Hi, next one for the motion line. The builders of sheet-metal laser cutters want a flanged planetary servo gearbox, 10:1, to sit between the servo and the rack pinion on the gantry. They buy on yearly contracts and keep a second source ready, so it must drop into the machines they have. Plan on 3,000 a year at a factory cost below 450 euros, bought parts included.

These sizes are fixed. The gantry plate has a 90 H7 bore and eight M5 threads on a 109 mm circle, and the output face stands 30 mm in front of the plate's rear face. The pinion needs a pattern after ISO 9409-1-50: 63 h7 outside, a 31.5 H7 recess at least 6 mm deep, eight M6 threads on 50 mm, and a 6 H7 dowel hole midway between two of them. The servo has a plain 19 x 40 mm shaft and an IEC FF100 flange (80 mm pilot, four M6 on 100 mm). Customers fit the servo themselves with hex keys, and a change of servo flange shouldn't mean a new gearbox. The gantry carries it all, so stay under 125 mm overall length and 4 kg.

It runs at 84 N m out with 3,000 rpm in, and peaks at 6,000 rpm. The drive is capped at 11 N m when accelerating, but an emergency stop can put 200 N m on the output. The pinion can push with 3,300 N sideways or 1,700 N along the axis, at the output face. Backlash has to stay under 4 arcmin, and the teeth mustn't print a ripple on the cut edge. We promise 20,000 hours without re-greasing, mounted any way up, in metal dust at IP54.

**Design reasoning**

**1. What the loads become inside**

With planet centres on a 21 mm radius, 84 N m puts 84 / (3 × 0.021) = 1.33 kN on each planet. The 200 N m stop puts 3.17 kN there and 20 N m on the sun. These figures, the 90 mm bore in the gantry plate and 4 arcmin settle most of the rest.

**2. Ten to one in one row of planets**

- The sun has 12 teeth, the planets 47 and the fixed ring 108: 1 + 108/12 = 10.
- Two easier rows would allow a stouter sun, but they nearly double the gears to harden and hone, which counts against the 450 euros. Even a second row half as wide as this one, with a 9 mm carrier wall, also takes 110 mm to about 129, past the limit.
- Three planets is the most that fits. Their centres are 36.4 mm apart and their tips 34.1 across, which leaves 2.3 mm. Four would be 29.7 mm apart.
- The price is a thin sun. Its 7.4 mm neck sees 16 × 20,000 / (π × 7.4³) = 251 MPa of shear in the stop.

**3. Ring teeth cut in the housing wall**

The body is 90 mm across and the ring's tooth roots 76.6, so there are 6.7 mm of wall. A pressed-in ring in an aluminium body would have to share that and hold 180 N m. One 42CrMo4 piece carries the teeth and both main bearing seats, and saves a fitted part.

**4. A main bearing on each side of the teeth**

- Two 60 x 78 x 10 angular contact bearings stand back to back, centres 29.5 mm apart. At 25 degrees their load centres lie 61.7 mm apart. With 3,300 N at the output face the front one carries 3,300 × 65.6 / 61.7 = 3.5 kN.
- One crossed-roller bearing could replace both, but it is a dearer bought part and leaves the carrier's rear end free.
- Pins held at one end only would let each planet lean about 0.003 mm over its face at 84 N m, on a sun with little flank strength to spare. The carrier is therefore one piece with a wall at both ends.
- A screwed plate draws the bearings together until it seats on the carrier. Its step is ground 0.015 mm short of the gauged stack, for an estimated 500 N of preload.

**5. Helical teeth, but only 8 degrees**

Spur teeth would hand over load all at once and risk the ripple. Eight degrees over 17.8 mm gives an overlap of 17.8 × sin 8° / (π × 0.7) = 1.13. The sun's thrust is then 3 × 656 N × tan 8° = 277 N. Fifteen degrees would nearly double that, and the moment that tilts the planets with it.

**6. Where the 4 arcmin go**

| Source | Working at 21 mm radius | Arcmin |
|---|---|---|
| Tooth play | 0.011 mm | 1.8 |
| Needle play | 0.004 mm | 0.65 |
| Warm end play of the sun, 0.04 mm | 0.04 × tan 8° / 2 | 0.46 |

That is 2.9 in the middle of the tolerances; the rest is for scatter. It asks for class 5 flanks, so sun, planets and ring are honed after hardening. The sun's end play counts as backlash, so gauged shims lie between the input bearing and its two retaining rings.

**7. Sun and input shaft as two pieces**

The sun needs a hard case; the motor end needs a thin slit sleeve that bends. In one piece, one would spoil the other. The 12 mm shank is pressed in 0.017 to 0.039 mm tight. At the loosest, about 110 MPa over 8 mm at 0.12 friction holds some 23 N m against 20. A cross pin is the reserve. A small bearing in the carrier steadies the sun's tip.

**8. A servo that the customer can change**

- A collar with one M6 screw closes the sleeve on the 19 mm shaft. At 16 N m the screw pulls 13 kN; counting only that pull on two faces, 2 × 13 kN × 0.15 × 9.5 mm = 37 N m, against 20 in the stop.
- The servo bolts to a separate adapter. Another flange needs only another adapter, and the grease room stays shut because the rear cover holds the input bearing and seal.
- The adapter is about 130 cm³: 0.36 kg in aluminium, 1.0 kg in steel. Steel would take the gearbox to 4.2 kg, so adapter and cover are 6061.

**9. Dust out, grease in**

The input seal's lip runs at π × 0.024 × 100 = 7.5 m/s at 6,000 rpm, so it is fluororubber. The output seal sees 2.2 m/s and is NBR. An O-ring seals the cover, and taper plugs close the access hole and the test port. The fill is 40 g of semi-fluid grease, meant to reach the teeth in any attitude.

**Making 3,000 a year**

- Housing and carrier: forged blanks, since bar would lose its core or its flange's surround as chips; then turned, with seats and journals ground.
- Sun and planets: 16MnCr5, turned, hobbed, carburised, ground and honed.
- Pins: 100Cr6, turned, with a hardened raceway. Washers: stamped tool steel, ground flat.
- Input shaft, collar, preload plate and cover: turned. Adapter: milled.
- Bought: bearings, needle cages, seals, rings, shims, plugs, screws, the sun's cross pin and the label. There are no cables.
- Honing is outside work, and no gears go together before it.

**Order of assembly**

1. Press the tip bearing into the carrier and slip on the warmed front main bearing. It can't pass the planets later.
2. Fill each window: washer, planet with its greased needle cage, washer, then the pin from the tail.
3. Turn the carrier into the ring along the helix. Fit the rear bearing and the preload plate.
4. Build sun, shaft and input bearing into the cover, with shims, rings, seal and O-ring.
5. Meter in the grease, turn the sun in between the planets and screw the cover down.
6. Fit the output seal, leak-test, and close the port.
7. Fit collar, adapter, access plug and label.

To fit a servo, take out the access plug, turn the clamp screw behind the hole, seat the servo, tighten the clamp with a 5 mm key and refit the plug. Planet pins draw out by an M6 thread.

**Check against the brief**

- Ratio and fixed interfaces: met, with a 90 h7 pilot, eight holes for M5 on 109 mm, 30 mm to the output face, 63 h7 with a 6.5 mm deep recess, eight M6 and the dowel hole on 50 mm, and FF100 behind. Four of the eight mounting screws lie behind the adapter's corners and need a short key in the 48 mm gap.
- Length: met, 110 mm against 125. Mass: met, 3.5 kg against 4.
- Servo fitted by hex key, flange changeable: met, for a 19 x 40 shaft (the bore reaches 41 mm in).
- 84 N m, and 11 N m in: to be tested. Sun flank stress is estimated at 1,150 MPa, and up to 1,460 when accelerating, against about 1,500.
- 200 N m stop: to be tested, and the weakest point. The estimate is 2,260 MPa against 2,400 for a single event; 15% uneven sharing between planets uses that up, and the accelerating margin too. Sharing must be worked out from pin-hole and tooth tolerances before release; if it is that uneven, the gears need wider teeth.
- 3,300 N and 1,700 N: to be tested.
- 3,000 and 6,000 rpm: to be tested for heat. Rated output takes 9 to 9.7 N m in, so at least (9 − 8.4) × 314 = 188 W is lost at 3,000 rpm; what housing and gantry can shed has to be worked out first.
- 20,000 hours: to be tested. The front main bearing is estimated to last that long at half the side load; at a steady 3,300 N, about an eighth of it. The buyer has yet to give the load cycle; one that averages above half needs a stronger front bearing. The needles are estimated at some 20,000 hours with the tilting moment.
- Backlash: 2.9 arcmin at mid-tolerance; to be measured on every unit, with matched planets.
- Ripple, IP54, and grease for life in any attitude: to be tested.
- 450 euros: not costed; forgings, bearings and honing still need prices. The single row, the ring teeth in the housing and the catalogue ball bearings serve it.

design.py (build123d, millimetres) builds the pieces and their assembly, and ends with product, the parts list, where each made piece names the folder of its shop programs. Its other words: bodies: what moves as one, the first standing still; joins: how the copies of a body hold; joints: a tree, each at 0 in the pose drawn; flexible: thin and springy; couples: gears, screws, belts and cables; order: each copy with the way it comes from, and how far; show: about six seconds of the product at work; stands: false if it is held, hung or bolted down; mounted: what a wall, door or bench holds; planet: wheels on a carrier; part_of: the larger machine; yearly: how many are made in a year; spec: the ratings, loads, sizes and flows of such a product; lead: screwed in along its way; tools: tool points with their payload; tolerances: datums, sizes and fits that matter, by piece.

FILE: design.py
"""Flanged planetary servo gearbox: frame 90, one helical stage, 10:1, 84 N m, 19 mm input bore."""
import math

from build123d import *


# ---- Outside. A name that starts with Z_ is a level above the motor face.
LENGTH = 110
BODY_D = 90  # housing and rear cover
FIT_PLAY = 0.015  # the middle of h7 and H7
MOTOR_PLAY = 0.02  # the middle of G7
EDGE = 0.5  # usual chamfer
BREAK = 0.3  # small chamfer
LEAD_IN = (1.0, 0.4)  # along and across the axis, where a seal or a pressed piece enters
RELIEF_W, RELIEF_DEEP = 2, 0.3  # run-out for the grinding wheel

# Output flange, after ISO 9409-1-50 with eight threads
OUT_D, OUT_H = 63 - FIT_PLAY, 6  # h7 pilot
OUT_EDGE = 0.8
RECESS_D, RECESS_DEEP = 31.5 + FIT_PLAY, 6.5  # H7
RECESS_RELIEF_W = 1.5
SPOT_D, SPOT_DEEP = 16.5, 0.5
OUT_PCD, OUT_HOLES, OUT_M = 50, 8, 6
OUT_THREAD_L = 10
DOWEL_D, DOWEL_EDGE = 6, 0.1  # H7
DOWEL_DEEP = 7
DOWEL_AT = -79.5
TRACK_D = 70
FILL_M, FILL_PITCH, FILL_L, FILL_KEY = 8, 1, 8, 4  # DIN 906 plug in the vent and leak-test port

# Housing
FLANGE_D, FLANGE_T, FLANGE_TO_OUTPUT = 118, 7, 30
FLANGE_PCD, FLANGE_HOLES, FLANGE_HOLE_D = 109, 8, 5.5
PILOT_D, PILOT_L, PILOT_CONE_L = BODY_D - FIT_PLAY, 10, 3  # h7
NOSE_D, NOSE_L = 88.5, 23
BODY_L = 22
OUT_SEAL = (TRACK_D, 82, 7)  # bore, outside, width
SEAL_SUNK = 0.5

# Rear cover
COVER_FOOT_D = 71
COVER_CONE_H = 10
COVER_PCD, COVER_SCREWS, COVER_M, COVER_SCREW_L = 84, 8, 3, 20
LABEL_W, LABEL_H, LABEL_T, LABEL_UP, LABEL_AT = 35, 9, 0.1, 4, -88

# Motor adapter
ADAPTER_W, ADAPTER_H, ADAPTER_CORNER = 90, 25, 6.5
ACCESS_M, ACCESS_PITCH, ACCESS_L, ACCESS_KEY = 12, 1.5, 10, 6  # DIN 906 plug
ACCESS_MOUTH_D, ACCESS_SUNK = 14, 0.2
ACCESS_OFFSET, Z_CLAMP = 14, 12.5  # the key's way to the clamp screw
MOTOR_PILOT_D, MOTOR_PILOT_DEEP = 80 + MOTOR_PLAY, 4  # IEC 60072 flange FF100
MOTOR_PCD, MOTOR_HOLES, MOTOR_M, MOTOR_THREAD_L = 100, 4, 6, 12  # IEC 60072 flange FF100
ADAPTER_BORE, ADAPTER_SPIGOT_L = 50, 4
ADAPTER_PCD, ADAPTER_SCREWS, ADAPTER_M, ADAPTER_SCREW_L, Z_ADAPTER_SCREW = 62, 4, 5, 25, 10

# ---- Gear set: 1 + 108 / 12 = 10. Contact ratios, with the helix's 1.13: 2.4 at the sun, 2.7 at the ring.
MODULE, PRESSURE_ANGLE, HELIX = 0.7, 20, 8  # normal section; the sun is left-handed, planets and ring right-handed
SUN_TEETH, PLANET_TEETH, RING_TEETH, PLANETS = 12, 47, 108, 3
RATIO = 1 + RING_TEETH / SUN_TEETH
ORBIT_R = 21
STATIONS = {k + 1: DOWEL_AT + k * 360 / PLANETS for k in range(PLANETS)}
SUN_SHIFT, PLANET_SHIFT, RING_SHIFT = 0.55, -0.335, -1.049  # in modules; they close both meshes at ORBIT_R
SUN_TIP_D, PLANET_TIP_D, RING_TIP_D, RING_ROOT_D = 10.5, 34.1, 74, 76.6  # tip lands of 0.32, 0.6 and 0.85
# This backlash asks for flanks of ISO 1328 class 5. The shop has no gear grinder, so they are honed outside after hardening
BACKLASH = 0.011  # off the planets' teeth: 3 arcmin with the needles' play and the sun's end play
HONE = 0.02  # left on each flank of sun, planets and ring for the honing; the teeth are drawn as honed
# The sun winds up 0.01 at rated torque, so both its flanks are eased toward the motor.
# Their most loaded end then bears 1150 MPa, and 2260 in an emergency stop.
SUN_EASE, SUN_EASE_L = 0.01, 12  # deep at the planets' rear face, and how far up from it
OVERHANG = 0.5  # the sun stands past each face of the planets
FACE_MODULE = MODULE / math.cos(math.radians(HELIX))
FACE_ALPHA = math.atan(math.tan(math.radians(PRESSURE_ANGLE)) / math.cos(math.radians(HELIX)))
AXIAL_PITCH = math.pi * MODULE / math.sin(math.radians(HELIX))
SUN_LEAD, PLANET_LEAD, RING_LEAD = -SUN_TEETH * AXIAL_PITCH, PLANET_TEETH * AXIAL_PITCH, RING_TEETH * AXIAL_PITCH
SUN_AT, RING_AT = RATIO * DOWEL_AT % (360 / SUN_TEETH), 180 / RING_TEETH  # where a gap lies, in the middle of the face

# ---- Bearings, seals and rings: bore, outside, width
MAIN_BEARING, MAIN_BALLS = (60, 78, 10), (28, 5.5)  # 71812, one against each end of the ring gear
INPUT_BEARING, INPUT_LAND_D, INPUT_SHOULDER_D = (25, 47, 12), 32, 42  # 6005 with CM play; it takes the sun's 280 N of thrust
TIP_BEARING, TIP_LAND_D, TIP_SHOULDER_D = (7, 22, 7), 11.8, 19  # 627 C4, in whose play the sun centres itself among the planets
BEARING_GRIP = 0.01  # k5 journals and M6 seats
MAIN_JOURNAL_D, INPUT_JOURNAL_D = (size[0] + BEARING_GRIP for size in (MAIN_BEARING, INPUT_BEARING))
TIP_JOURNAL_D = TIP_BEARING[0] - 0.008  # g5: the sun floats along its tip bearing
MAIN_SEAT_D, INPUT_SEAT_D, TIP_SEAT_D = (size[1] - BEARING_GRIP for size in (MAIN_BEARING, INPUT_BEARING, TIP_BEARING))
SEAL_GRIP = 0.2  # of rim and lip
IN_SEAL, IN_SEAL_SHOULDER_D, IN_SEAL_WALL = (24, 35, 7), 31, 1.5  # DIN 3760
SHAFT_RING_T, SHAFT_GROOVE_D, SHAFT_GROOVE_W, SHAFT_GROOVE_LAND = 1.2, 23.9, 1.3, 1.7  # DIN 471 25
BORE_RING_T, BORE_GROOVE_D, BORE_GROOVE_W = 1.75, 49.5, 1.85  # DIN 472 47
SHAFT_RING, BORE_RING = (3, 4.4, 2, 2), (-4.4, -6.4, 2.5, 10)  # back, lug, eye, gap
# End play of the helical sun is backlash, so a shim under each circlip is picked by gauge to leave 0.02 at most.
SHAFT_SHIM, BORE_SHIM, SHIM_T, SHIM_PLAY = (INPUT_BEARING[0], 31), (37, INPUT_BEARING[1]), 0.5, 0.1
ORING_BORE, ORING_CORD, ORING_GROOVE_D, ORING_GROOVE_W, ORING_UP = 76, 1, 76.5, 1.4, 1.5
SPIGOT_L, SPIGOT_BORE, SPIGOT_PLAY, COVER_DISH = 4.3, 71, 0.02, 2.5

# ---- Carrier
CAGE_D, CAGE_BORE = 59, 22.5
WINDOW_W, WINDOW_R = 39, 4.5
NEEDLE_CAGE, NEEDLES, NEEDLE_L, NEEDLE_PLAY = (14, 20, 17), 11, 13.8, 0.004  # DIN 5405-1, about 14 kN, picked by gauge
PIN_GRIP, PIN_L, PIN_SEATED, PIN_LEAD_IN = 0.015, 35, 7, (1.5, 0.6)
PULL_M, PULL_THREAD_L = 6, 6  # for drawing a pin; the core hole runs through and vents the seat
PLANET_W = 17.8
WASHER_D, WASHER_T, WASHER_PLAY, END_PLAY = 24, 0.6, 0.2, 0.2
PLATE_D, PLATE_BORE, PLATE_T = 65, 32, 5.5
PLATE_SPIGOT_D, PLATE_SPIGOT_L = MAIN_BEARING[0] - SPIGOT_PLAY, 1  # ground 0.015 short of the gauged bearing stack: 500 N of preload
PLATE_PCD, PLATE_SCREWS, PLATE_M, PLATE_SCREW_L, PLATE_SCREW_SUNK = 50, 6, 4, 8, 4.2
PIN_D = NEEDLE_CAGE[0]
PIN_HOLE_D = PIN_D - PIN_GRIP
WASHER_BORE = PIN_D + WASHER_PLAY
PLANET_BORE = NEEDLE_CAGE[1] + NEEDLE_PLAY
WINDOW_H = PLANET_W + 2 * WASHER_T + END_PLAY

# ---- Input
MOTOR_SHAFT_D = 19
MOTOR_BORE = MOTOR_SHAFT_D + MOTOR_PLAY
Z_MOTOR_BORE = 41  # takes the 19 x 40 shaft end of IEC 60072
SLEEVE_D, SLEEVE_PLAY, SLIT_W, SLIT_L = 21, 0.03, 1.5, 15
SHAFT_SHOULDER_D = 29
SHANK_D, SHANK_GRIP, SHANK_L = 12, 0.028, 10
SUN_COLLAR_D = 13.5
SUN_NECK_D, SUN_NECK_R, SUN_FADE_R = 7.4, 20, 3  # two tangent arcs, the larger clear of a 38 hob; 250 MPa of shear at 20 N m
SUN_PIN_D, SUN_PIN_L, SUN_PIN_DOWN = 3, 26, 4  # ISO 8752
COLLAR_D, COLLAR_H, COLLAR_SEAT = 42, 14, 7
CLAMP_M, CLAMP_SCREW_L, CLAMP_OFFSET = 6, 16, 15
KEEPER_M, KEEPER_L, KEEPER_HOLE_D = 3, 8, 3.2  # its tip stands in a hole of the sleeve: the slack collar stays, slit over slit
KEEPER_SEAT = MOTOR_SHAFT_D / 2 + 0.3 + KEEPER_L  # the head seats before the tip reaches the motor's shaft
BALANCE_D, BALANCE_R, BALANCE_AT = 5.3, 16, (-17, 31)  # two holes even out the slit and the screws

# ---- ISO 4762 screws and their holes, by thread
PITCH = {3: 0.5, 4: 0.7, 5: 0.8, 6: 1.0}
HEAD_D = {3: 5.5, 4: 7, 5: 8.5, 6: 10}
KEY = {3: 2.5, 4: 3, 5: 4, 6: 5}
CLEARANCE_D = {3: 3.4, 4: 4.5, 5: 5.5, 6: 6.4}
COUNTERBORE_D = {3: 6.5, 4: 8, 5: 9.5, 6: 11}
COVER_THREAD_L, ADAPTER_THREAD_L = 6, 12
DRILL_POINT = 140

# ---- Levels
Z_FACE = LENGTH - FLANGE_TO_OUTPUT
Z_NOSE = Z_FACE + NOSE_L
Z_FLANGE = Z_FACE - FLANGE_T
Z_SEAM = Z_FLANGE - BODY_L
Z_TRACK = LENGTH - OUT_H
Z_RECESS = LENGTH - RECESS_DEEP
Z_FILL = Z_RECESS - SPOT_DEEP
Z_OUT_SEAL = Z_NOSE - SEAL_SUNK - OUT_SEAL[2]
Z_FRONT_BEARING = 85
Z_CARRIER_SHOULDER = Z_FRONT_BEARING + MAIN_BEARING[2]
Z_REAR_BEARING = 55.5
Z_REAR_SHOULDER = Z_REAR_BEARING + MAIN_BEARING[2]
Z_PLATE, Z_TAIL = Z_REAR_BEARING - PLATE_T, Z_REAR_BEARING + PLATE_SPIGOT_L
Z_MESH = 75.2
Z_WINDOW, Z_WINDOW_TOP = Z_MESH - WINDOW_H / 2, Z_MESH + WINDOW_H / 2
Z_PLANET = Z_MESH - PLANET_W / 2
Z_TEETH, Z_TEETH_TOP = Z_PLANET - OVERHANG, Z_PLANET + PLANET_W + OVERHANG
Z_EASE = Z_PLANET + SUN_EASE_L
Z_PIN = Z_WINDOW_TOP + PIN_SEATED - PIN_L
Z_TIP_BEARING = 85.5
Z_SUN_TIP = Z_TIP_BEARING + TIP_BEARING[2]
Z_TIP_ROOM = 93.5
Z_NECK = 63.2
Z_SHAFT_TOP = 51.5
Z_SUN = Z_SHAFT_TOP - SHANK_L
Z_SUN_PIN = Z_SHAFT_TOP - SUN_PIN_DOWN
Z_INPUT_BEARING = 32
Z_INPUT_SHOULDER = Z_INPUT_BEARING + INPUT_BEARING[2]
Z_SHAFT_GROOVE = Z_INPUT_BEARING - SHIM_T - SHAFT_RING_T  # the flanks that the circlips bear on
Z_BORE_GROOVE = Z_INPUT_SHOULDER + SHIM_T + BORE_RING_T
Z_JOURNAL = Z_SHAFT_GROOVE - SHAFT_GROOVE_LAND
Z_SHAFT = Z_CLAMP - COLLAR_H / 2
Z_COVER = ADAPTER_H - ADAPTER_SPIGOT_L
Z_CONE = ADAPTER_H + COVER_CONE_H
Z_COVER_SCREW = Z_CONE + EDGE  # the pockets just nick the cover's lower edge
Z_SPIGOT = Z_SEAM + SPIGOT_L
Z_ORING = Z_SEAM + ORING_UP

ON_BASE = (Align.CENTER, Align.CENTER, Align.MIN)
HANGING = (Align.CENTER, Align.CENTER, Align.MAX)
LEAD_OUT = LEAD_IN[::-1]  # the same chamfer, met from the face


# ---- Sketches and features that the pieces share
def chamfered(rows):
    """Corners (diameter, level[, chamfer]) as plain (diameter, level); a pair of chamfer lengths lies before and after its corner."""
    points = []
    for k, (d, z, *cut) in enumerate(rows):
        if not cut:
            points.append((d, z))
            continue
        lengths = cut[0] if isinstance(cut[0], tuple) else cut * 2
        for (d2, z2, *_), length in zip((rows[k - 1], rows[(k + 1) % len(rows)]), lengths):
            share = length / math.hypot((d2 - d) / 2, z2 - z)
            points.append((d + (d2 - d) * share, z + (z2 - z) * share))
    return points


def half_section(rows, base=0):
    """The sketch of a turned piece, whose own origin lies at the level base."""
    with BuildSketch(Plane.XZ) as section:
        with BuildLine():
            Polyline([(d / 2, z - base) for d, z in chamfered(rows)], close=True)
        make_face()
    return section.sketch


def groove(d, floor_d, z_from, z_to):
    """The four corners of a groove in the diameter d."""
    return [(d, z_from), (floor_d, z_from), (floor_d, z_to), (d, z_to)]


def polar(r, degrees):
    return r * math.cos(math.radians(degrees)), r * math.sin(math.radians(degrees))


def point_l(d):
    """The length of a drill's point."""
    return d / 2 / math.tan(math.radians(DRILL_POINT / 2))


def drilled_l(m, thread_l):
    """The depth of a blind thread's core hole."""
    return thread_l + 3 * PITCH[m]


def tapped_hole(m, thread_l):
    """A blind thread below z = 0, with its chamfer, core hole and drill point."""
    core, deep = m - PITCH[m], drilled_l(m, thread_l)
    with BuildPart() as hole:
        revolve(half_section([(0, 0), (m + PITCH[m], 0), (m, -PITCH[m] / 2), (m, -thread_l), (core, -thread_l),
                              (core, -deep), (0, -deep - point_l(core))]), Axis.Z)
    return hole.part


def twist(lead, rise):
    """The degrees that a helix turns through over rise."""
    return 360 * rise / lead


def base_r(teeth):
    return FACE_MODULE * teeth / 2 * math.cos(FACE_ALPHA)


def roll(teeth, r):
    """The tangent of the pressure angle at the radius r."""
    return math.sqrt(max((r / base_r(teeth)) ** 2 - 1, 0))


def involute(teeth, shift, t, thinned=0.0):
    """The point of an outer tooth's flank at the roll t, as (radius, degrees from the tooth's middle)."""
    at_pitch = (math.pi / 2 + 2 * shift * math.tan(math.radians(PRESSURE_ANGLE)) - thinned / MODULE) / teeth
    return base_r(teeth) * math.hypot(1, t), math.degrees(at_pitch + math.tan(FACE_ALPHA) - FACE_ALPHA - t + math.atan(t))


def tooth_gap(side, root_r, mouth_r):
    """One gap about +x: two flanks, given from root to tip, a round root and an open mouth."""
    left, right = ([polar(r, way * angle) for r, angle in side] for way in (1, -1))
    with BuildSketch() as gap:
        with BuildLine():
            Spline(left)
            Spline(right)
            ThreePointArc(left[0], (root_r, 0), right[0])
            Polyline(left[-1], polar(mouth_r, side[-1][1]), polar(mouth_r, -side[-1][1]), right[-1])
        make_face()
    return gap.sketch


def wheel_gap(teeth, shift, thinned=0.0):
    """A gap of the sun or of a planet."""
    datum_r = FACE_MODULE * teeth / 2 + shift * MODULE
    first, last = roll(teeth, datum_r - MODULE), roll(teeth, datum_r + 1.05 * MODULE)
    flank = [involute(teeth, shift, first + (last - first) * k / 5, thinned) for k in range(6)]
    return tooth_gap([(r, 180 / teeth - angle) for r, angle in flank], datum_r - 1.25 * MODULE, datum_r + 2 * MODULE)


def sun_gap(z):
    """The sun's gap at the level z: wider below Z_EASE."""
    return wheel_gap(SUN_TEETH, SUN_SHIFT, 2 * SUN_EASE * max(Z_EASE - z, 0) / SUN_EASE_L)


def ring_half_gap(r):
    """Degrees from a ring gap's middle to its flank, which touches the involute at half depth and lies 0.01 clear of it at tip and root."""
    t = roll(RING_TEETH, (RING_TIP_D / 2 + ORBIT_R + PLANET_TIP_D / 2) / 2)
    middle_r, angle = involute(RING_TEETH, RING_SHIFT, t)
    return angle - math.degrees(t * (r - middle_r) / middle_r)


def ring_gap():
    root_r, tip_r = RING_ROOT_D / 2, RING_TIP_D / 2 - 0.2 * MODULE
    return tooth_gap([(r, ring_half_gap(r)) for r in (root_r, (root_r + tip_r) / 2, tip_r)], root_r, tip_r - MODULE)


def helical_gap(section, lead, z_from, z_to, steps):
    """A gap lofted through section(level) along its helix; it lies on +x at its own origin, the middle of the face."""
    with BuildPart() as gap:
        for k in range(steps + 1):
            z = z_from + (z_to - z_from) * k / steps
            with BuildSketch(Plane.XY.offset(z - Z_MESH)):
                add(section(z), rotation=twist(lead, z - Z_MESH))
        loft()
    return gap.part


def neck_run(radius, d):
    """How far from the sun's neck an arc of this radius has grown to the diameter d."""
    return math.sqrt(radius ** 2 - (radius - (d - SUN_NECK_D) / 2) ** 2)


# ---- Made pieces
def make_housing():
    """Steel body with the mounting flange, both main bearing seats and the ring teeth. Origin: rear face."""
    gap = helical_gap(lambda z: ring_gap(), RING_LEAD, Z_REAR_SHOULDER - EDGE, Z_FRONT_BEARING + EDGE, 2)
    with BuildPart() as housing:
        revolve(half_section([
            (BODY_D, Z_SEAM, BREAK), (BODY_D, Z_FLANGE, EDGE), (FLANGE_D, Z_FLANGE, EDGE), (FLANGE_D, Z_FACE, EDGE),
            (PILOT_D, Z_FACE, BREAK), (PILOT_D, Z_FACE + PILOT_L), (NOSE_D, Z_FACE + PILOT_L + PILOT_CONE_L), (NOSE_D, Z_NOSE, EDGE),
            (OUT_SEAL[1], Z_NOSE, LEAD_OUT), (OUT_SEAL[1], Z_OUT_SEAL), (MAIN_SEAT_D, Z_OUT_SEAL, EDGE),
            *groove(MAIN_SEAT_D, MAIN_SEAT_D + 2 * RELIEF_DEEP, Z_FRONT_BEARING + RELIEF_W, Z_FRONT_BEARING)[:3],
            (RING_TIP_D, Z_FRONT_BEARING, BREAK), (RING_TIP_D, Z_REAR_SHOULDER, BREAK),
            *groove(MAIN_SEAT_D, MAIN_SEAT_D + 2 * RELIEF_DEEP, Z_REAR_SHOULDER, Z_REAR_SHOULDER - RELIEF_W)[1:],
            (MAIN_SEAT_D, Z_SEAM, LEAD_IN)], Z_SEAM), Axis.Z)
        # ring teeth
        # their roots' corners are R 0.15, and drawn sharp
        with Locations((0, 0, Z_MESH - Z_SEAM)), PolarLocations(0, RING_TEETH, RING_AT):
            add(gap, mode=Mode.SUBTRACT)
        # mounting holes
        with Locations((0, 0, Z_FACE - Z_SEAM)), PolarLocations(FLANGE_PCD / 2, FLANGE_HOLES):
            CounterSinkHole(FLANGE_HOLE_D / 2, FLANGE_HOLE_D / 2 + EDGE, FLANGE_T, 90)
        with Locations((0, 0, BODY_L)), PolarLocations(FLANGE_PCD / 2, FLANGE_HOLES):
            Cone(FLANGE_HOLE_D / 2 + BREAK, FLANGE_HOLE_D / 2, BREAK, align=ON_BASE, mode=Mode.SUBTRACT)  # deburred
        # threads for the rear cover
        with PolarLocations(COVER_PCD / 2, COVER_SCREWS, 180 / COVER_SCREWS):
            add(tapped_hole(COVER_M, COVER_THREAD_L), rotation=(180, 0, 0), mode=Mode.SUBTRACT)
    return housing.part


def make_carrier():
    """Output flange and planet cage in one piece; the dowel hole and the first planet lie on +x. Origin: tail face."""
    journal = MAIN_JOURNAL_D
    with BuildPart() as carrier:
        # the cones from the journals down to the cage lead the planets into their windows
        revolve(half_section([
            (journal, Z_TAIL, EDGE), (journal, Z_WINDOW - EDGE), (CAGE_D, Z_WINDOW), (CAGE_D, Z_WINDOW_TOP), (journal, Z_WINDOW_TOP + OUT_EDGE),
            *groove(journal, MAIN_BEARING[0] - 2 * RELIEF_DEEP, Z_CARRIER_SHOULDER - RELIEF_W, Z_CARRIER_SHOULDER)[:3],
            (TRACK_D, Z_CARRIER_SHOULDER, EDGE), (TRACK_D, Z_TRACK, LEAD_IN), (OUT_D, Z_TRACK, BREAK), (OUT_D, LENGTH, OUT_EDGE),
            (RECESS_D, LENGTH, EDGE), *groove(RECESS_D, RECESS_D + 2 * RELIEF_DEEP, Z_RECESS + RECESS_RELIEF_W, Z_RECESS)[:3],
            (SPOT_D, Z_RECESS), (SPOT_D - 2 * SPOT_DEEP, Z_FILL), (FILL_M, Z_FILL, BREAK), (FILL_M, Z_TIP_ROOM),
            (TIP_SHOULDER_D, Z_TIP_ROOM), (TIP_SHOULDER_D, Z_SUN_TIP), (TIP_SEAT_D, Z_SUN_TIP), (TIP_SEAT_D, Z_TIP_BEARING),
            (CAGE_BORE, Z_WINDOW_TOP), (CAGE_BORE, Z_TAIL, EDGE)], Z_TAIL), Axis.Z)
        # planet windows
        for k in range(PLANETS):
            with BuildSketch(Plane.YZ.rotated((0, 0, k * 360 / PLANETS))), Locations((0, Z_MESH - Z_TAIL)):
                RectangleRounded(WINDOW_W, WINDOW_H, WINDOW_R)
            extrude(amount=CAGE_D, mode=Mode.SUBTRACT)
        # pin holes, in line through the rear wall and into the flange
        with Locations(Rot(180, 0, 0)), PolarLocations(ORBIT_R, PLANETS):
            CounterSinkHole(PIN_HOLE_D / 2, PIN_HOLE_D / 2 + BREAK, Z_PIN + PIN_L - Z_TAIL, 90)
        # threads for the preload plate, through the rear wall
        with Locations(Rot(180, 0, 0)), PolarLocations(PLATE_PCD / 2, PLATE_SCREWS, 180 / PLATE_SCREWS):
            CounterSinkHole(PLATE_M / 2, (PLATE_M + PITCH[PLATE_M]) / 2, Z_MESH - Z_TAIL, 90)
        # output threads and dowel hole
        with Locations((0, 0, LENGTH - Z_TAIL)):
            with PolarLocations(OUT_PCD / 2, OUT_HOLES, 180 / OUT_HOLES):
                add(tapped_hole(OUT_M, OUT_THREAD_L), mode=Mode.SUBTRACT)
            with Locations((OUT_PCD / 2, 0)):
                CounterSinkHole(DOWEL_D / 2, DOWEL_D / 2 + DOWEL_EDGE, DOWEL_DEEP, 90)
    return carrier.part


def make_preload_plate():
    """Draws the main bearings together until its spigot seats on the carrier's tail, and shuts the pins in. Origin: rear face."""
    top = PLATE_T + PLATE_SPIGOT_L
    with BuildPart() as plate:
        revolve(half_section([(PLATE_BORE, 0, EDGE), (PLATE_D, 0, EDGE), (PLATE_D, PLATE_T, BREAK), (PLATE_SPIGOT_D, PLATE_T),
                              (PLATE_SPIGOT_D, top, BREAK), (PLATE_BORE, top, BREAK)]), Axis.Z)
        with Locations(Rot(180, 0, 0)), PolarLocations(PLATE_PCD / 2, PLATE_SCREWS, 180 / PLATE_SCREWS):
            CounterBoreHole(CLEARANCE_D[PLATE_M] / 2, COUNTERBORE_D[PLATE_M] / 2, PLATE_SCREW_SUNK)
    return plate.part


def make_planet():
    """Its bore is the needles' outer raceway, and each flat face runs on a washer; in the middle of the face a gap lies on +x."""
    gap = helical_gap(lambda z: wheel_gap(PLANET_TEETH, PLANET_SHIFT, BACKLASH), PLANET_LEAD, Z_TEETH, Z_TEETH_TOP, 3)
    with BuildPart() as planet:
        revolve(half_section([(PLANET_BORE, 0, BREAK), (PLANET_TIP_D, 0, BREAK), (PLANET_TIP_D, PLANET_W, BREAK), (PLANET_BORE, PLANET_W, BREAK)]), Axis.Z)
        with Locations((0, 0, PLANET_W / 2)), PolarLocations(0, PLANET_TEETH):
            add(gap, mode=Mode.SUBTRACT)
    return planet.part


def make_planet_pin():
    """The needles' inner raceway, pressed into both walls of the cage; a thread in its rear end draws it out again."""
    core = PULL_M - PITCH[PULL_M]
    with BuildPart() as pin:
        revolve(half_section([(PULL_M, 0, BREAK), (PIN_D, 0, EDGE), (PIN_D, PIN_L, PIN_LEAD_IN), (core, PIN_L),
                              (core, PULL_THREAD_L), (PULL_M, PULL_THREAD_L)]), Axis.Z)
    return pin.part


def make_thrust_washer():
    with BuildPart() as washer:
        Cylinder(WASHER_D / 2, WASHER_T, align=ON_BASE)
        Hole(WASHER_BORE / 2)
    return washer.part


def make_sun():
    """Pinion with a shank for the input shaft and a journal for the tip bearing. Origin: shank end."""
    shank, tip = SHANK_D + SHANK_GRIP, TIP_JOURNAL_D
    lower = [(0, Z_SUN_TIP), (0, Z_SUN), (shank, Z_SUN, LEAD_OUT),
             *groove(shank, SHANK_D - 2 * RELIEF_DEEP, Z_SHAFT_TOP - RELIEF_W / 2, Z_SHAFT_TOP)[:3],
             (SUN_COLLAR_D, Z_SHAFT_TOP), (SUN_COLLAR_D, Z_NECK - neck_run(SUN_NECK_R, SUN_COLLAR_D))]
    upper = [(SUN_TIP_D, Z_NECK + neck_run(SUN_FADE_R, SUN_TIP_D)), (SUN_TIP_D, Z_TEETH_TOP, EDGE), (tip, Z_TEETH_TOP),
             (tip, Z_SUN_TIP, LEAD_IN), (0, Z_SUN_TIP)]
    lower, upper = ([(d / 2, z - Z_SUN) for d, z in chamfered(rows)] for rows in (lower, upper))
    neck = (SUN_NECK_D / 2, Z_NECK - Z_SUN)
    gap = helical_gap(sun_gap, SUN_LEAD, Z_NECK, Z_TEETH_TOP + EDGE, 10)
    with BuildPart() as sun:
        with BuildSketch(Plane.XZ):
            with BuildLine():
                Polyline(lower)
                RadiusArc(lower[-1], neck, SUN_NECK_R)
                RadiusArc(neck, upper[0], SUN_FADE_R)
                Polyline(upper)
            make_face()
        revolve(axis=Axis.Z)
        with Locations((0, 0, Z_MESH - Z_SUN)), PolarLocations(0, SUN_TEETH, SUN_AT):
            add(gap, mode=Mode.SUBTRACT)
        with Locations(Location((0, 0, Z_SUN_PIN - Z_SUN), (90, 0, 0))):
            Hole(SUN_PIN_D / 2)
    return sun.part


def make_input_shaft():
    """Hollow shaft: slit sleeve for the motor, seal track, bearing journal and the sun's seat. Origin: motor end."""
    sleeve, track, journal = SLEEVE_D - SLEEVE_PLAY, IN_SEAL[0], INPUT_JOURNAL_D
    with BuildPart() as shaft:
        revolve(half_section([
            (MOTOR_BORE, Z_SHAFT, BREAK), (sleeve, Z_SHAFT, BREAK), (sleeve, Z_SHAFT + COLLAR_H),
            (track, Z_SHAFT + COLLAR_H, LEAD_OUT), (track, Z_JOURNAL - LEAD_IN[0]), (journal, Z_JOURNAL),
            *groove(journal, SHAFT_GROOVE_D, Z_SHAFT_GROOVE, Z_SHAFT_GROOVE + SHAFT_GROOVE_W),
            *groove(journal, INPUT_BEARING[0] - 2 * RELIEF_DEEP, Z_INPUT_SHOULDER - SHAFT_GROOVE_W, Z_INPUT_SHOULDER)[:3],
            (SHAFT_SHOULDER_D, Z_INPUT_SHOULDER, BREAK), (SHAFT_SHOULDER_D, Z_SHAFT_TOP, EDGE),
            (SHANK_D, Z_SHAFT_TOP, BREAK), (SHANK_D, Z_MOTOR_BORE), (MOTOR_BORE, Z_MOTOR_BORE)], Z_SHAFT), Axis.Z)
        Box(COLLAR_D, SLIT_W, SLIT_L, align=ON_BASE, mode=Mode.SUBTRACT)
        with Locations(Location((0, 0, Z_SUN_PIN - Z_SHAFT), (90, 0, 0))):
            Hole(SUN_PIN_D / 2)
        # takes the tip of the collar's keeper screw
        with Locations(Location((0, 0, Z_CLAMP - Z_SHAFT), (-90, 0, 0))):
            Cylinder(KEEPER_HOLE_D / 2, SLEEVE_D, align=ON_BASE, mode=Mode.SUBTRACT)
    return shaft.part


def make_clamp_collar():
    """One tangential screw draws the slit shut, and the sleeve onto the motor's shaft."""
    with BuildPart() as collar:
        Cylinder(COLLAR_D / 2, COLLAR_H, align=ON_BASE)
        Hole(SLEEVE_D / 2)
        chamfer(collar.edges().filter_by(GeomType.CIRCLE), EDGE)
        Box(COLLAR_D, SLIT_W, COLLAR_H, align=(Align.MAX, Align.CENTER, Align.MIN), mode=Mode.SUBTRACT)
        # thread behind the slit, clearance and counterbore before it
        with Locations(Location((-CLAMP_OFFSET, 0, COLLAR_H / 2), (90, 0, 0))):
            Cylinder(CLAMP_M / 2, COLLAR_D, align=HANGING, mode=Mode.SUBTRACT)
            Cylinder(CLEARANCE_D[CLAMP_M] / 2, COLLAR_D, align=ON_BASE, mode=Mode.SUBTRACT)
            with Locations((0, 0, COLLAR_SEAT)):
                Cylinder(COUNTERBORE_D[CLAMP_M] / 2, COLLAR_D, align=ON_BASE, mode=Mode.SUBTRACT)
        # keeper screw
        with Locations(Location((0, KEEPER_SEAT, COLLAR_H / 2), (-90, 0, 0))):
            Cylinder(KEEPER_M / 2, KEEPER_SEAT, align=HANGING, mode=Mode.SUBTRACT)
            Cylinder(COUNTERBORE_D[KEEPER_M] / 2, COLLAR_D, align=ON_BASE, mode=Mode.SUBTRACT)
        with Locations([polar(BALANCE_R, at) for at in BALANCE_AT]):
            Hole(BALANCE_D / 2)
    return collar.part


def make_rear_cover():
    """Closes the housing and carries the input bearing and seal. Origin: end of the adapter's spigot."""
    small, large, seat = ADAPTER_BORE - SPIGOT_PLAY, MAIN_SEAT_D - SPIGOT_PLAY, INPUT_SEAT_D
    seal_top = Z_COVER + IN_SEAL[2]
    with BuildPart() as cover:
        revolve(half_section([
            (IN_SEAL[1], Z_COVER, LEAD_IN), (small, Z_COVER, EDGE), (small, ADAPTER_H), (COVER_FOOT_D, ADAPTER_H),
            (BODY_D, Z_CONE), (BODY_D, Z_SEAM, BREAK), (large, Z_SEAM),
            *groove(large, ORING_GROOVE_D, Z_ORING - ORING_GROOVE_W / 2, Z_ORING + ORING_GROOVE_W / 2),
            (large, Z_SPIGOT, BREAK), (SPIGOT_BORE, Z_SPIGOT, BREAK), (SPIGOT_BORE, Z_SEAM - COVER_DISH), (seat, Z_SEAM - COVER_DISH, EDGE),
            *groove(seat, BORE_GROOVE_D, Z_BORE_GROOVE, Z_BORE_GROOVE - BORE_GROOVE_W),
            (seat, Z_INPUT_BEARING), (INPUT_SHOULDER_D, Z_INPUT_BEARING), (INPUT_SHOULDER_D, seal_top + IN_SEAL_WALL),
            (IN_SEAL_SHOULDER_D, seal_top + IN_SEAL_WALL), (IN_SEAL_SHOULDER_D, seal_top), (IN_SEAL[1], seal_top)], Z_COVER), Axis.Z)
        # screw holes, whose pockets break out through the cone
        with Locations((0, 0, Z_COVER_SCREW - Z_COVER)), PolarLocations(COVER_PCD / 2, COVER_SCREWS, 180 / COVER_SCREWS):
            Hole(CLEARANCE_D[COVER_M] / 2)
            Cylinder(COUNTERBORE_D[COVER_M] / 2, Z_COVER_SCREW - ADAPTER_H, align=HANGING, mode=Mode.SUBTRACT)
        # threads for the adapter
        with Locations((0, 0, ADAPTER_SPIGOT_L)), PolarLocations(ADAPTER_PCD / 2, ADAPTER_SCREWS):
            add(tapped_hole(ADAPTER_M, ADAPTER_THREAD_L), rotation=(180, 0, 0), mode=Mode.SUBTRACT)
    return cover.part


def make_motor_adapter():
    """Exchangeable plate with the motor's seat and the way to the clamp screw. Origin: motor face."""
    with BuildPart() as adapter:
        with BuildSketch() as outline:
            Rectangle(ADAPTER_W, ADAPTER_W)
            chamfer(outline.vertices(), ADAPTER_CORNER)
        extrude(amount=ADAPTER_H)
        chamfer(adapter.edges().filter_by(Plane.XY), BREAK)
        # motor pilot and the collar's room
        revolve(half_section([
            (0, 0), (MOTOR_PILOT_D + 2 * EDGE, 0), (MOTOR_PILOT_D, EDGE), (MOTOR_PILOT_D, MOTOR_PILOT_DEEP),
            (ADAPTER_BORE, MOTOR_PILOT_DEEP), (ADAPTER_BORE, ADAPTER_H - EDGE), (ADAPTER_BORE + 2 * EDGE, ADAPTER_H),
            (0, ADAPTER_H)]), Axis.Z, mode=Mode.SUBTRACT)
        # screws to the rear cover, and threads for the motor
        with Locations(Rot(180, 0, 0)):
            with PolarLocations(ADAPTER_PCD / 2, ADAPTER_SCREWS):
                CounterBoreHole(CLEARANCE_D[ADAPTER_M] / 2, COUNTERBORE_D[ADAPTER_M] / 2, Z_ADAPTER_SCREW)
            with PolarLocations(MOTOR_PCD / 2, MOTOR_HOLES, 180 / MOTOR_HOLES):
                add(tapped_hole(MOTOR_M, MOTOR_THREAD_L), mode=Mode.SUBTRACT)
        # access hole
        with Locations(Location((-ACCESS_OFFSET, -ADAPTER_W / 2, Z_CLAMP), (90, 0, 0))):
            Hole((ACCESS_M - ACCESS_PITCH) / 2, ADAPTER_W / 2)
            CounterSinkHole(ACCESS_M / 2, ACCESS_MOUTH_D / 2, ACCESS_L + 2 * ACCESS_PITCH, 90)
    return adapter.part


# ---- Bought pieces, drawn simply to their catalogue sizes
def make_inner_ring(size, balls):
    """A ball bearing's inner ring, with its balls."""
    (bore, outside, width), (count, ball) = size, balls
    pitch_d = (bore + outside) / 2
    land = pitch_d - 0.6 * ball
    with BuildPart() as ring:
        revolve(half_section([(bore, 0, BREAK), (land, 0), (land, width), (bore, width, BREAK)]), Axis.Z)
        with Locations((0, 0, width / 2)), PolarLocations(pitch_d / 2, count):
            Sphere(ball / 2)
    return ring.part


def make_outer_ring(size, balls):
    (bore, outside, width), (_, ball) = size, balls
    pitch_d = (bore + outside) / 2
    land = pitch_d + 0.6 * ball
    with BuildPart() as ring:
        revolve(half_section([(land, 0), (outside, 0, BREAK), (outside, width, BREAK), (land, width)]), Axis.Z)
        with Locations((0, 0, width / 2)):
            Torus(pitch_d / 2, ball / 2 + 0.02, mode=Mode.SUBTRACT)
    return ring.part


def make_shielded_inner(size, land):
    bore, _, width = size
    with BuildPart() as ring:
        Cylinder(land / 2, width, align=ON_BASE)
        Hole(bore / 2)
    return ring.part


def make_shielded_outer(size, land):
    """A shielded bearing's outer ring, with all that the shields close in."""
    _, outside, width = size
    with BuildPart() as ring:
        Cylinder(outside / 2, width, align=ON_BASE)
        chamfer(ring.edges().filter_by(GeomType.CIRCLE), BREAK)
        Hole((land + EDGE) / 2)
    return ring.part


def make_lip_seal(size):
    """Radial shaft seal, open toward -z."""
    bore, outside, width = size
    with BuildPart() as seal:
        revolve(half_section([
            (outside + SEAL_GRIP, 0, EDGE), (outside + SEAL_GRIP, width, BREAK), (bore + 4, width), (bore + 3, width - 0.8), (bore + 0.4, width - 0.8),
            (bore + 1.2, width - 2.5), (bore - SEAL_GRIP, 2), (bore + 1.2, 1), (bore + 4, 1, EDGE), (bore + 4, 3, EDGE),
            (bore + 3, 3.5), (bore + 3.5, width - 2), (outside - 3.5, width - 2), (outside - 3.5, 0)]), Axis.Z)
    return seal.part


def make_o_ring():
    with BuildPart() as ring:
        Torus((ORING_BORE + ORING_CORD) / 2, ORING_CORD / 2)
    return ring.part


def make_retaining_ring(groove_d, thickness, back, lug, eye, gap):
    """DIN 471 (back and lug count outward) or DIN 472 (they are negative), open toward +x."""
    r, eye_r = groove_d / 2, (groove_d + lug) / 2
    (inner_r, inner_x), (outer_r, outer_x) = sorted([(r, 0), (r + 0.8 * back, -0.2 * back)])
    eye_at = math.degrees((gap + abs(lug)) / 2 / eye_r)
    with BuildPart() as ring:
        with BuildSketch():
            with Locations((outer_x, 0)):
                Circle(outer_r)
            with Locations((inner_x, 0)):
                Circle(inner_r, mode=Mode.SUBTRACT)
            with Locations((eye_r, 0)):
                Rectangle(2 * abs(lug), gap + abs(lug), mode=Mode.SUBTRACT)
            with PolarLocations(eye_r, 2, -eye_at, 4 * eye_at):
                RectangleRounded(0.92 * abs(lug), abs(lug), eye / 2)
                Circle(eye / 2, mode=Mode.SUBTRACT)
        extrude(amount=thickness)
    return ring.part


def make_shim(bore, outside):
    with BuildPart() as shim:
        Cylinder((outside - SHIM_PLAY) / 2, SHIM_T, align=ON_BASE)
        Hole((bore + SHIM_PLAY) / 2)
    return shim.part


def make_needle_cage():
    """Needle roller and cage assembly; its middle is the origin."""
    bore, outside, width = NEEDLE_CAGE
    with BuildPart() as cage:
        Cylinder(outside / 2 - BREAK, width - EDGE)
        Hole(bore / 2 + EDGE)
        with PolarLocations((bore + outside) / 4, NEEDLES):
            Cylinder((outside - bore) / 4, NEEDLE_L)
    return cage.part


def make_spring_pin(d, length):
    """ISO 8752, as driven in; its middle is the origin."""
    with BuildPart() as pin:
        Cylinder(d / 2, length)
        chamfer(pin.edges().filter_by(GeomType.CIRCLE), d / 10)
        Hole(0.3 * d)
        Box(d, d / 10, length, align=(Align.MIN, Align.CENTER, Align.CENTER), mode=Mode.SUBTRACT)
    return pin.part


def make_cap_screw(m, length):
    """ISO 4762."""
    with BuildPart() as screw:
        revolve(half_section([(0, -length), (m, -length, 0.12 * m), (m, 0), (HEAD_D[m], 0), (HEAD_D[m], m, m / 10), (0, m)]), Axis.Z)
        with BuildSketch(Plane.XY.offset(m)):
            RegularPolygon(KEY[m] / 2, 6, major_radius=False)
        extrude(amount=-0.55 * m, mode=Mode.SUBTRACT)
    return screw.part


def make_plug(m, length, key):
    """DIN 906 socket plug, whose tapered thread locks and seals; its top face is the origin."""
    with BuildPart() as plug:
        Cylinder(m / 2, length, align=HANGING)
        chamfer(plug.edges().filter_by(GeomType.CIRCLE), EDGE)
        with BuildSketch():
            RegularPolygon(key / 2, 6, major_radius=False)
        extrude(amount=-length / 2, mode=Mode.SUBTRACT)
        Cone(0.45 * key, 0.6 * key, 0.1 * key, align=HANGING, mode=Mode.SUBTRACT)
    return plug.part


def make_label():
    """Blank type label, as it lies on the rear cover, about +x."""
    span = math.degrees(LABEL_W / (BODY_D / 2))
    with BuildPart() as label:
        with BuildSketch(Plane.XZ.rotated((0, 0, -span / 2))), Locations((BODY_D / 2, 0)):
            Rectangle(LABEL_T, LABEL_H, align=Align.MIN)
        revolve(axis=Axis.Z, revolution_arc=span)
    return label.part


if __name__ == "__main__":
    def level(z):
        return Location((0, 0, z))

    planet, planet_pin, washer, needle_cage = make_planet(), make_planet_pin(), make_thrust_washer(), make_needle_cage()
    inner_ring, outer_ring = make_inner_ring(MAIN_BEARING, MAIN_BALLS), make_outer_ring(MAIN_BEARING, MAIN_BALLS)
    plate_screw = make_cap_screw(PLATE_M, PLATE_SCREW_L)
    cover_screw, adapter_screw = make_cap_screw(COVER_M, COVER_SCREW_L), make_cap_screw(ADAPTER_M, ADAPTER_SCREW_L)
    stations = PolarLocations(ORBIT_R, PLANETS, DOWEL_AT).locations
    plate_seats = PolarLocations(PLATE_PCD / 2, PLATE_SCREWS, DOWEL_AT + 180 / PLATE_SCREWS).locations

    assembly = Compound(children=[
        level(Z_SEAM) * make_housing(),  # Housing-1
        level(Z_COVER) * make_rear_cover(),  # Rear cover-1
        level(0) * make_motor_adapter(),  # Motor adapter-1
        level(Z_TAIL) * Rot(0, 0, DOWEL_AT) * make_carrier(),  # Carrier-1
        level(Z_PLATE) * Rot(0, 0, DOWEL_AT) * make_preload_plate(),  # Preload plate-1
        *[at * level(Z_PLATE + PLATE_SCREW_SUNK) * Rot(180, 0, 0) * plate_screw for at in plate_seats],  # Plate screw
        *[Location((*polar(ORBIT_R, at), Z_PLANET), (0, 0, at * (1 - RING_TEETH / PLANET_TEETH))) * planet for at in STATIONS.values()],  # Planet
        *[at * level(Z_PIN) * planet_pin for at in stations],  # Planet pin
        *[at * level(z) * washer for at in stations for z in (Z_WINDOW, Z_WINDOW_TOP - WASHER_T)],  # Thrust washer
        *[at * level(Z_MESH) * needle_cage for at in stations],  # Needle cage
        level(Z_SUN) * make_sun(),  # Sun-1
        Location((0, 0, Z_SUN_PIN), (90, 0, 0)) * make_spring_pin(SUN_PIN_D, SUN_PIN_L),  # Sun pin-1
        level(Z_SHAFT) * make_input_shaft(),  # Input shaft-1
        level(Z_SHAFT) * make_clamp_collar(),  # Clamp collar-1
        Location((-CLAMP_OFFSET, -COLLAR_SEAT, Z_CLAMP), (90, 0, 0)) * make_cap_screw(CLAMP_M, CLAMP_SCREW_L),  # Clamp screw-1
        Location((0, KEEPER_SEAT, Z_CLAMP), (-90, 0, 0)) * make_cap_screw(KEEPER_M, KEEPER_L),  # Keeper screw-1
        level(Z_FRONT_BEARING) * inner_ring,  # Front bearing inner-1
        level(Z_FRONT_BEARING) * outer_ring,  # Front bearing outer-1
        level(Z_REAR_BEARING) * inner_ring,  # Rear bearing inner-1
        level(Z_REAR_BEARING) * outer_ring,  # Rear bearing outer-1
        level(Z_INPUT_BEARING) * make_shielded_inner(INPUT_BEARING, INPUT_LAND_D),  # Input bearing inner-1
        level(Z_INPUT_BEARING) * make_shielded_outer(INPUT_BEARING, INPUT_LAND_D),  # Input bearing outer-1
        level(Z_TIP_BEARING) * make_shielded_inner(TIP_BEARING, TIP_LAND_D),  # Tip bearing inner-1
        level(Z_TIP_BEARING) * make_shielded_outer(TIP_BEARING, TIP_LAND_D),  # Tip bearing outer-1
        level(Z_INPUT_BEARING - SHIM_T) * make_shim(*SHAFT_SHIM),  # Shaft shim-1
        level(Z_INPUT_SHOULDER) * make_shim(*BORE_SHIM),  # Bore shim-1
        level(Z_SHAFT_GROOVE) * make_retaining_ring(SHAFT_GROOVE_D, SHAFT_RING_T, *SHAFT_RING),  # Shaft circlip-1
        level(Z_BORE_GROOVE - BORE_RING_T) * make_retaining_ring(BORE_GROOVE_D, BORE_RING_T, *BORE_RING),  # Bore circlip-1
        level(Z_OUT_SEAL) * make_lip_seal(OUT_SEAL),  # Output seal-1
        level(Z_COVER + IN_SEAL[2]) * Rot(180, 0, 0) * make_lip_seal(IN_SEAL),  # Input seal-1
        level(Z_ORING) * make_o_ring(),  # O-ring-1
        *[at * level(Z_COVER_SCREW) * Rot(180, 0, 0) * cover_screw for at in PolarLocations(COVER_PCD / 2, COVER_SCREWS, 180 / COVER_SCREWS)],  # Cover screw
        *[at * level(Z_ADAPTER_SCREW) * Rot(180, 0, 0) * adapter_screw for at in PolarLocations(ADAPTER_PCD / 2, ADAPTER_SCREWS)],  # Adapter screw
        level(Z_FILL) * make_plug(FILL_M, FILL_L, FILL_KEY),  # Centre plug-1
        Location((-ACCESS_OFFSET, ACCESS_SUNK - ADAPTER_W / 2, Z_CLAMP), (90, 0, 0)) * make_plug(ACCESS_M, ACCESS_L, ACCESS_KEY),  # Access plug-1
        level(Z_CONE + LABEL_UP) * Rot(0, 0, LABEL_AT) * make_label(),  # Label-1
    ])


def copies(name, count, first=1):
    return [f"{name}-{k}" for k in range(first, first + count)]


def thread(male, d, pitch, z_from, z_to):
    return [{"male": male, "d": d, "pitch": pitch, "from": [0, 0, z_from], "to": [0, 0, z_to]}]


def rings(name):
    return [f"{name} bearing inner-1", f"{name} bearing outer-1"]


def band(d, z, size, centre=(0, 0)):
    """The tolerance of the diameter d at the height z of its piece."""
    return {"at": [centre[0], centre[1] + d / 2, z], "size": size}


def fill_window(k):
    """Washer, planet and washer slide into their window one by one, and the pin goes through them before the carrier is moved."""
    stack = (f"Thrust washer-{2 * k - 1}", f"@planet set {k}", f"Thrust washer-{2 * k}")
    return [*({"put": [name], "from": [*polar(1, STATIONS[k]), 0], "travel": 40} for name in stack),
            {"put": [f"Planet pin-{k}"], "from": DOWN, "travel": 45}]


UP, DOWN, FRONT, BACK = [0, 0, 1], [0, 0, -1], [0, -1, 0], [0, 1, 0]
RATED_NM, EMERGENCY_NM, RADIAL_N, AXIAL_N = 84, 200, 3300, 1700  # at the output; the forces are peaks, and 20,000 hours hold to half the radial one
INPUT_NM = 11  # no motor is fitted: this is the limit for the host's servo, and the rated output takes 9 to 9.7

product = {
    "name": "Flanged planetary servo gearbox, frame 90, 10:1",
    "yearly": 3000,
    "part_of": "servo rack drive of a laser cutting machine",
    "pieces": {
        "Housing": {"folder": "housing", "material": "alloy steel 42CrMo4", "finish": "bright steel"},
        "Rear cover": {"folder": "rear_cover", "material": "aluminium 6061-T6", "finish": "aluminium"},
        "Motor adapter": {"folder": "motor_adapter", "material": "aluminium 6061-T6", "finish": "aluminium"},
        "Carrier": {"folder": "carrier", "material": "alloy steel 42CrMo4", "finish": "bright steel"},
        "Preload plate": {"folder": "preload_plate", "material": "steel C45", "finish": "steel"},
        "Planet": {"folder": "planet", "material": "case-hardening steel 16MnCr5", "finish": "steel"},
        "Sun": {"folder": "sun", "material": "case-hardening steel 16MnCr5", "finish": "steel"},
        "Planet pin": {"folder": "planet_pin", "material": "bearing steel 100Cr6", "finish": "bright steel"},
        "Thrust washer": {"folder": "thrust_washer", "material": "tool steel O1", "finish": "steel"},
        "Input shaft": {"folder": "input_shaft", "material": "alloy steel 42CrMo4", "finish": "bright steel"},
        "Clamp collar": {"folder": "clamp_collar", "material": "alloy steel 42CrMo4", "finish": "blackened steel"},
        "Needle cage": {"bought": "needle roller and cage bearing DIN 5405-1 K14x20x17", "material": "bearing steel 100Cr6", "finish": "bright steel", "grams": 13},
        "Sun pin": {"bought": f"spring pin ISO 8752 {SUN_PIN_D}x{SUN_PIN_L}", "material": "spring steel", "finish": "blackened steel", "grams": 0.9},
        # main bearings: 25 degrees, back to back; the balls are drawn on the inner ring, without their cage
        "Front bearing inner": {"bought": "angular contact ball bearing 71812 AC, 60x78x10", "material": "bearing steel 100Cr6", "finish": "bright steel", "grams": 58},
        "Front bearing outer": {"bought": "angular contact ball bearing 71812 AC, 60x78x10", "material": "bearing steel 100Cr6", "finish": "bright steel", "grams": 46},
        "Rear bearing inner": {"bought": "angular contact ball bearing 71812 AC, 60x78x10", "material": "bearing steel 100Cr6", "finish": "bright steel", "grams": 58},
        "Rear bearing outer": {"bought": "angular contact ball bearing 71812 AC, 60x78x10", "material": "bearing steel 100Cr6", "finish": "bright steel", "grams": 46},
        "Input bearing inner": {"bought": "BEARING 6005"},
        "Input bearing outer": {"bought": "BEARING 6005"},
        "Tip bearing inner": {"bought": "BEARING 627"},
        "Tip bearing outer": {"bought": "BEARING 627"},
        "Shaft circlip": {"bought": "circlip DIN 471 25x1.2", "material": "spring steel", "finish": "blackened steel", "grams": 1.9, "flexible": True},
        "Bore circlip": {"bought": "circlip DIN 472 47x1.75", "material": "spring steel", "finish": "blackened steel", "grams": 6.1, "flexible": True},
        "Shaft shim": {"bought": f"shim ring {SHAFT_SHIM[0]}x{SHAFT_SHIM[1]}x{SHIM_T}", "material": "spring steel", "finish": "bright steel", "grams": 1},
        "Bore shim": {"bought": f"shim ring DIN 988 {BORE_SHIM[0]}x{BORE_SHIM[1]}x{SHIM_T}", "material": "spring steel", "finish": "bright steel", "grams": 2.5},
        "Output seal": {"bought": "radial shaft seal 70x82x7 NBR", "material": "rubber NBR", "finish": "black rubber", "grams": 16},
        "Input seal": {"bought": "radial shaft seal DIN 3760 24x35x7 FKM", "material": "rubber FKM", "finish": "brown rubber", "grams": 7},
        "O-ring": {"bought": f"ORING {ORING_BORE}x{ORING_CORD}", "material": "rubber NBR"},
        "Cover screw": {"bought": f"ISO4762 M{COVER_M}x{COVER_SCREW_L}"},  # class 12.9, 1.3 N m, with thread locker
        "Plate screw": {"bought": f"ISO4762 M{PLATE_M}x{PLATE_SCREW_L}"},  # class 12.9, 4 N m, with thread locker
        "Keeper screw": {"bought": f"ISO4762 M{KEEPER_M}x{KEEPER_L}"},  # 1.3 N m, with thread locker
        "Adapter screw": {"bought": f"ISO4762 M{ADAPTER_M}x{ADAPTER_SCREW_L}"},  # 5 N m, with thread locker
        "Clamp screw": {"bought": f"ISO4762 M{CLAMP_M}x{CLAMP_SCREW_L}", "finish": "blackened steel"},  # class 12.9, 16 N m: the clamp then holds about 70 N m
        # plugs: their threads taper 1:16 and are drawn straight; the centre plug is set with sealant
        "Centre plug": {"bought": "socket screw plug DIN 906 M8x1", "material": "steel", "finish": "bright steel", "grams": 2.5,
                        "threads": thread(True, FILL_M, FILL_PITCH, 0, -FILL_L)},
        "Access plug": {"bought": "socket screw plug DIN 906 M12x1.5", "material": "steel", "finish": "zinc steel", "grams": 7,
                        "threads": thread(True, ACCESS_M, ACCESS_PITCH, 0, -ACCESS_L)},
        "Label": {"bought": f"self-adhesive polyester label {LABEL_W} x {LABEL_H}", "material": "PET", "finish": "#d9dade plastic", "grams": 0.05},
    },
    "bodies": {
        "housing": ["Housing-1"],
        "carrier": ["Carrier-1", "Preload plate-1", "Centre plug-1", "Front bearing inner-1", "Rear bearing inner-1", "Tip bearing outer-1",
                    *copies("Plate screw", PLATE_SCREWS), *copies("Planet pin", PLANETS), *copies("Thrust washer", 2 * PLANETS),
                    *copies("Needle cage", PLANETS)],  # the cages also roll round their pins
        "input shaft": ["Input shaft-1", "Sun-1", "Sun pin-1", "Clamp collar-1", "Clamp screw-1", "Keeper screw-1", "Shaft circlip-1",
                        "Shaft shim-1", "Input bearing inner-1", "Tip bearing inner-1"],
        **{f"planet wheel {k}": [f"Planet-{k}"] for k in STATIONS},
    },
    "joins": [
        ["Front bearing inner-1", "Carrier-1", "press"], ["Front bearing outer-1", "Housing-1", "press"],
        ["Rear bearing inner-1", "Carrier-1", "press"], ["Rear bearing outer-1", "Housing-1", "press"],
        ["Input bearing inner-1", "Input shaft-1", "press"], ["Input bearing outer-1", "Rear cover-1", "press"],
        ["Tip bearing inner-1", "Sun-1", "press"],  # a push fit: the ring turns with the sun, but can slide along it
        ["Tip bearing outer-1", "Carrier-1", "press"],
        ["Output seal-1", "Housing-1", "press"], ["Input seal-1", "Rear cover-1", "press"],
        ["Sun-1", "Input shaft-1", "press"], ["Sun pin-1", "Input shaft-1", "press"],
        ["Clamp collar-1", "Input shaft-1", "clamp"], ["Label-1", "Rear cover-1", "glue"],
        *[[f"Planet pin-{k}", "Carrier-1", "press"] for k in STATIONS],
    ],
    # The press fits, on their sizes as drawn
    "tolerances": {
        "Housing": {"features": [band(MAIN_SEAT_D, z + MAIN_BEARING[2] / 2 - Z_SEAM, "JS6") for z in (Z_REAR_BEARING, Z_FRONT_BEARING)]},
        "Rear cover": {"features": [band(INPUT_SEAT_D, Z_INPUT_BEARING + INPUT_BEARING[2] / 2 - Z_COVER, "JS6")]},
        "Carrier": {"features": [
            *[band(MAIN_JOURNAL_D, z + MAIN_BEARING[2] / 2 - Z_TAIL, "js5") for z in (Z_REAR_BEARING, Z_FRONT_BEARING)],
            band(TIP_SEAT_D, Z_TIP_BEARING + TIP_BEARING[2] / 2 - Z_TAIL, "JS6"),
            *[band(PIN_HOLE_D, z + PIN_SEATED / 2 - Z_TAIL, "JS6", polar(ORBIT_R, k * 360 / PLANETS))
              for z in (Z_TAIL, Z_WINDOW_TOP) for k in range(PLANETS)]]},
        "Planet pin": {"features": [band(PIN_D, PIN_L / 2, "js5")]},
        "Sun": {"features": [band(SHANK_D + SHANK_GRIP, SHANK_L / 3, "js6")]},
        "Input shaft": {"features": [band(SHANK_D, Z_SUN + SHANK_L / 3 - Z_SHAFT, "JS6"),
                                     band(INPUT_JOURNAL_D, Z_INPUT_BEARING + INPUT_BEARING[2] / 2 - Z_SHAFT, "h5")]},
    },
    # A reducer is sold without a motor: it has no drives, cables or boards, and every axis turns without end.
    "joints": [
        {"name": "input", "type": "hinge", "on": "housing", "moves": "input shaft", "at": [0, 0, Z_INPUT_BEARING], "axis": UP},
        {"name": "output", "type": "hinge", "on": "housing", "moves": "carrier", "at": [0, 0, Z_FRONT_BEARING], "axis": UP},
        *[{"name": f"planet {k}", "type": "hinge", "on": "carrier", "moves": f"planet wheel {k}", "at": [*polar(ORBIT_R, at), Z_MESH], "axis": UP}
          for k, at in STATIONS.items()],
    ],
    "couples": [
        # each planet also rolls in the housing's ring teeth, which is what turns the carrier
        {"follows": "output", "drive": "input", "ratio": 1 / RATIO, "between": ["Planet-1", "Sun-1"], "planet": True},
        *[{"follows": f"planet {k}", "drive": "input", "ratio": -RING_TEETH / PLANET_TEETH / RATIO, "between": [f"Planet-{k}", "Sun-1"], "planet": True}
          for k in STATIONS],
    ],
    "order": [
        # each needle cage is packed with grease, which keeps it in its planet
        *[{"group": f"planet set {k}", "steps": [
            {"put": [f"Planet-{k}"]},
            {"put": [f"Needle cage-{k}"], "from": UP, "travel": 20}]} for k in STATIONS],
        {"group": "carrier set", "steps": [
            {"put": ["Carrier-1"]},
            {"put": rings("Tip"), "from": DOWN, "travel": 45},
            {"put": rings("Front"), "from": DOWN, "travel": 50},  # warmed to 80 C, it slips over both journals
            *[step for k in STATIONS for step in fill_window(k)]]},
        {"group": "input set", "steps": [
            {"put": ["Input shaft-1"]},
            {"put": ["Sun-1"], "from": UP, "travel": 15},
            {"put": ["Sun pin-1"], "from": FRONT, "travel": 35},
            {"put": rings("Input"), "from": DOWN, "travel": 40},
            {"put": ["Shaft shim-1"], "from": DOWN, "travel": 30},
            {"put": ["Shaft circlip-1"], "from": DOWN, "travel": 30}]},
        {"group": "cover set", "steps": [
            {"put": ["Rear cover-1"]},
            {"put": ["@input set"], "from": UP, "travel": 55},
            {"put": ["Bore shim-1"], "from": UP, "travel": 50},
            {"put": ["Bore circlip-1"], "from": UP, "travel": 50},
            {"put": ["Input seal-1"], "from": DOWN, "travel": 25},
            {"put": ["O-ring-1"], "from": UP, "travel": 40}]},
        {"put": ["Housing-1"]},
        {"put": ["@carrier set"], "from": UP, "travel": 55, "lead": RING_LEAD, "at": [0, 0, Z_MESH]},
        {"put": rings("Rear"), "from": DOWN, "travel": 20},
        {"put": ["Preload plate-1"], "from": DOWN, "travel": 15},
        {"put": copies("Plate screw", PLATE_SCREWS), "from": DOWN, "travel": 20},
        {"put": ["@cover set"], "from": DOWN, "travel": 45, "lead": SUN_LEAD, "at": [0, 0, Z_MESH]},  # after 40 g of NLGI 00 grease: the teeth dip in any attitude
        {"put": copies("Cover screw", COVER_SCREWS), "from": DOWN, "travel": 55},
        {"put": ["Output seal-1"], "from": UP, "travel": 20},
        {"put": ["Centre plug-1"], "from": UP, "travel": 20},
        {"put": ["Clamp collar-1"], "from": DOWN, "travel": 15},
        {"put": ["Keeper screw-1"], "from": BACK, "travel": 45},
        {"put": ["Clamp screw-1"], "from": FRONT, "travel": 60},
        {"put": ["Motor adapter-1"], "from": DOWN, "travel": 25},
        {"put": copies("Adapter screw", ADAPTER_SCREWS), "from": DOWN, "travel": 40},
        {"put": ["Access plug-1"], "from": FRONT, "travel": 25},
        {"put": ["Label-1"], "from": FRONT, "travel": 20},
    ],
    "show": [
        {"move": {"input": 3600}, "seconds": 3.5, "steady": True},
        {"move": {"input": 2700}, "seconds": 1},
        {"move": {"input": 0}, "seconds": 2},
    ],
    "tools": [{"on": "Carrier-1", "at": [0, 0, LENGTH], "payload_kg": AXIAL_N / 10}],  # the axial rating, as a mass
    "stands": False,  # at work it is bolted to the gantry by its flange
    "mounted": ["Housing-1"],
    "spec": {
        "size": [FLANGE_D, FLANGE_D, LENGTH],
        "grams": 3500,
        "ip": 54,
        "work": [{"drive": "input", "by": "motor", "out": "output", "travel": 360 / RATIO, "newtons": RATED_NM * 1000, "rated": INPUT_NM * 1000}],
        "loads": [{"joint": "output", "newton_metres": EMERGENCY_NM}, {"joint": "input", "newton_metres": EMERGENCY_NM / RATIO},
                  {"on": "Carrier-1", "newtons": RADIAL_N, "way": [1, 0, 0], "at": [0, 0, LENGTH]},
                  {"on": "Carrier-1", "newtons": AXIAL_N, "way": DOWN, "at": [0, 0, LENGTH]}],
        "mates": [["Housing-1", f"PCD {FLANGE_PCD}"], ["Carrier-1", f"PCD {OUT_PCD}"], ["Carrier-1", f"M{OUT_M}"],
                  ["Motor adapter-1", f"PCD {MOTOR_PCD}"], ["Motor adapter-1", f"M{MOTOR_M}"]],
    },
}
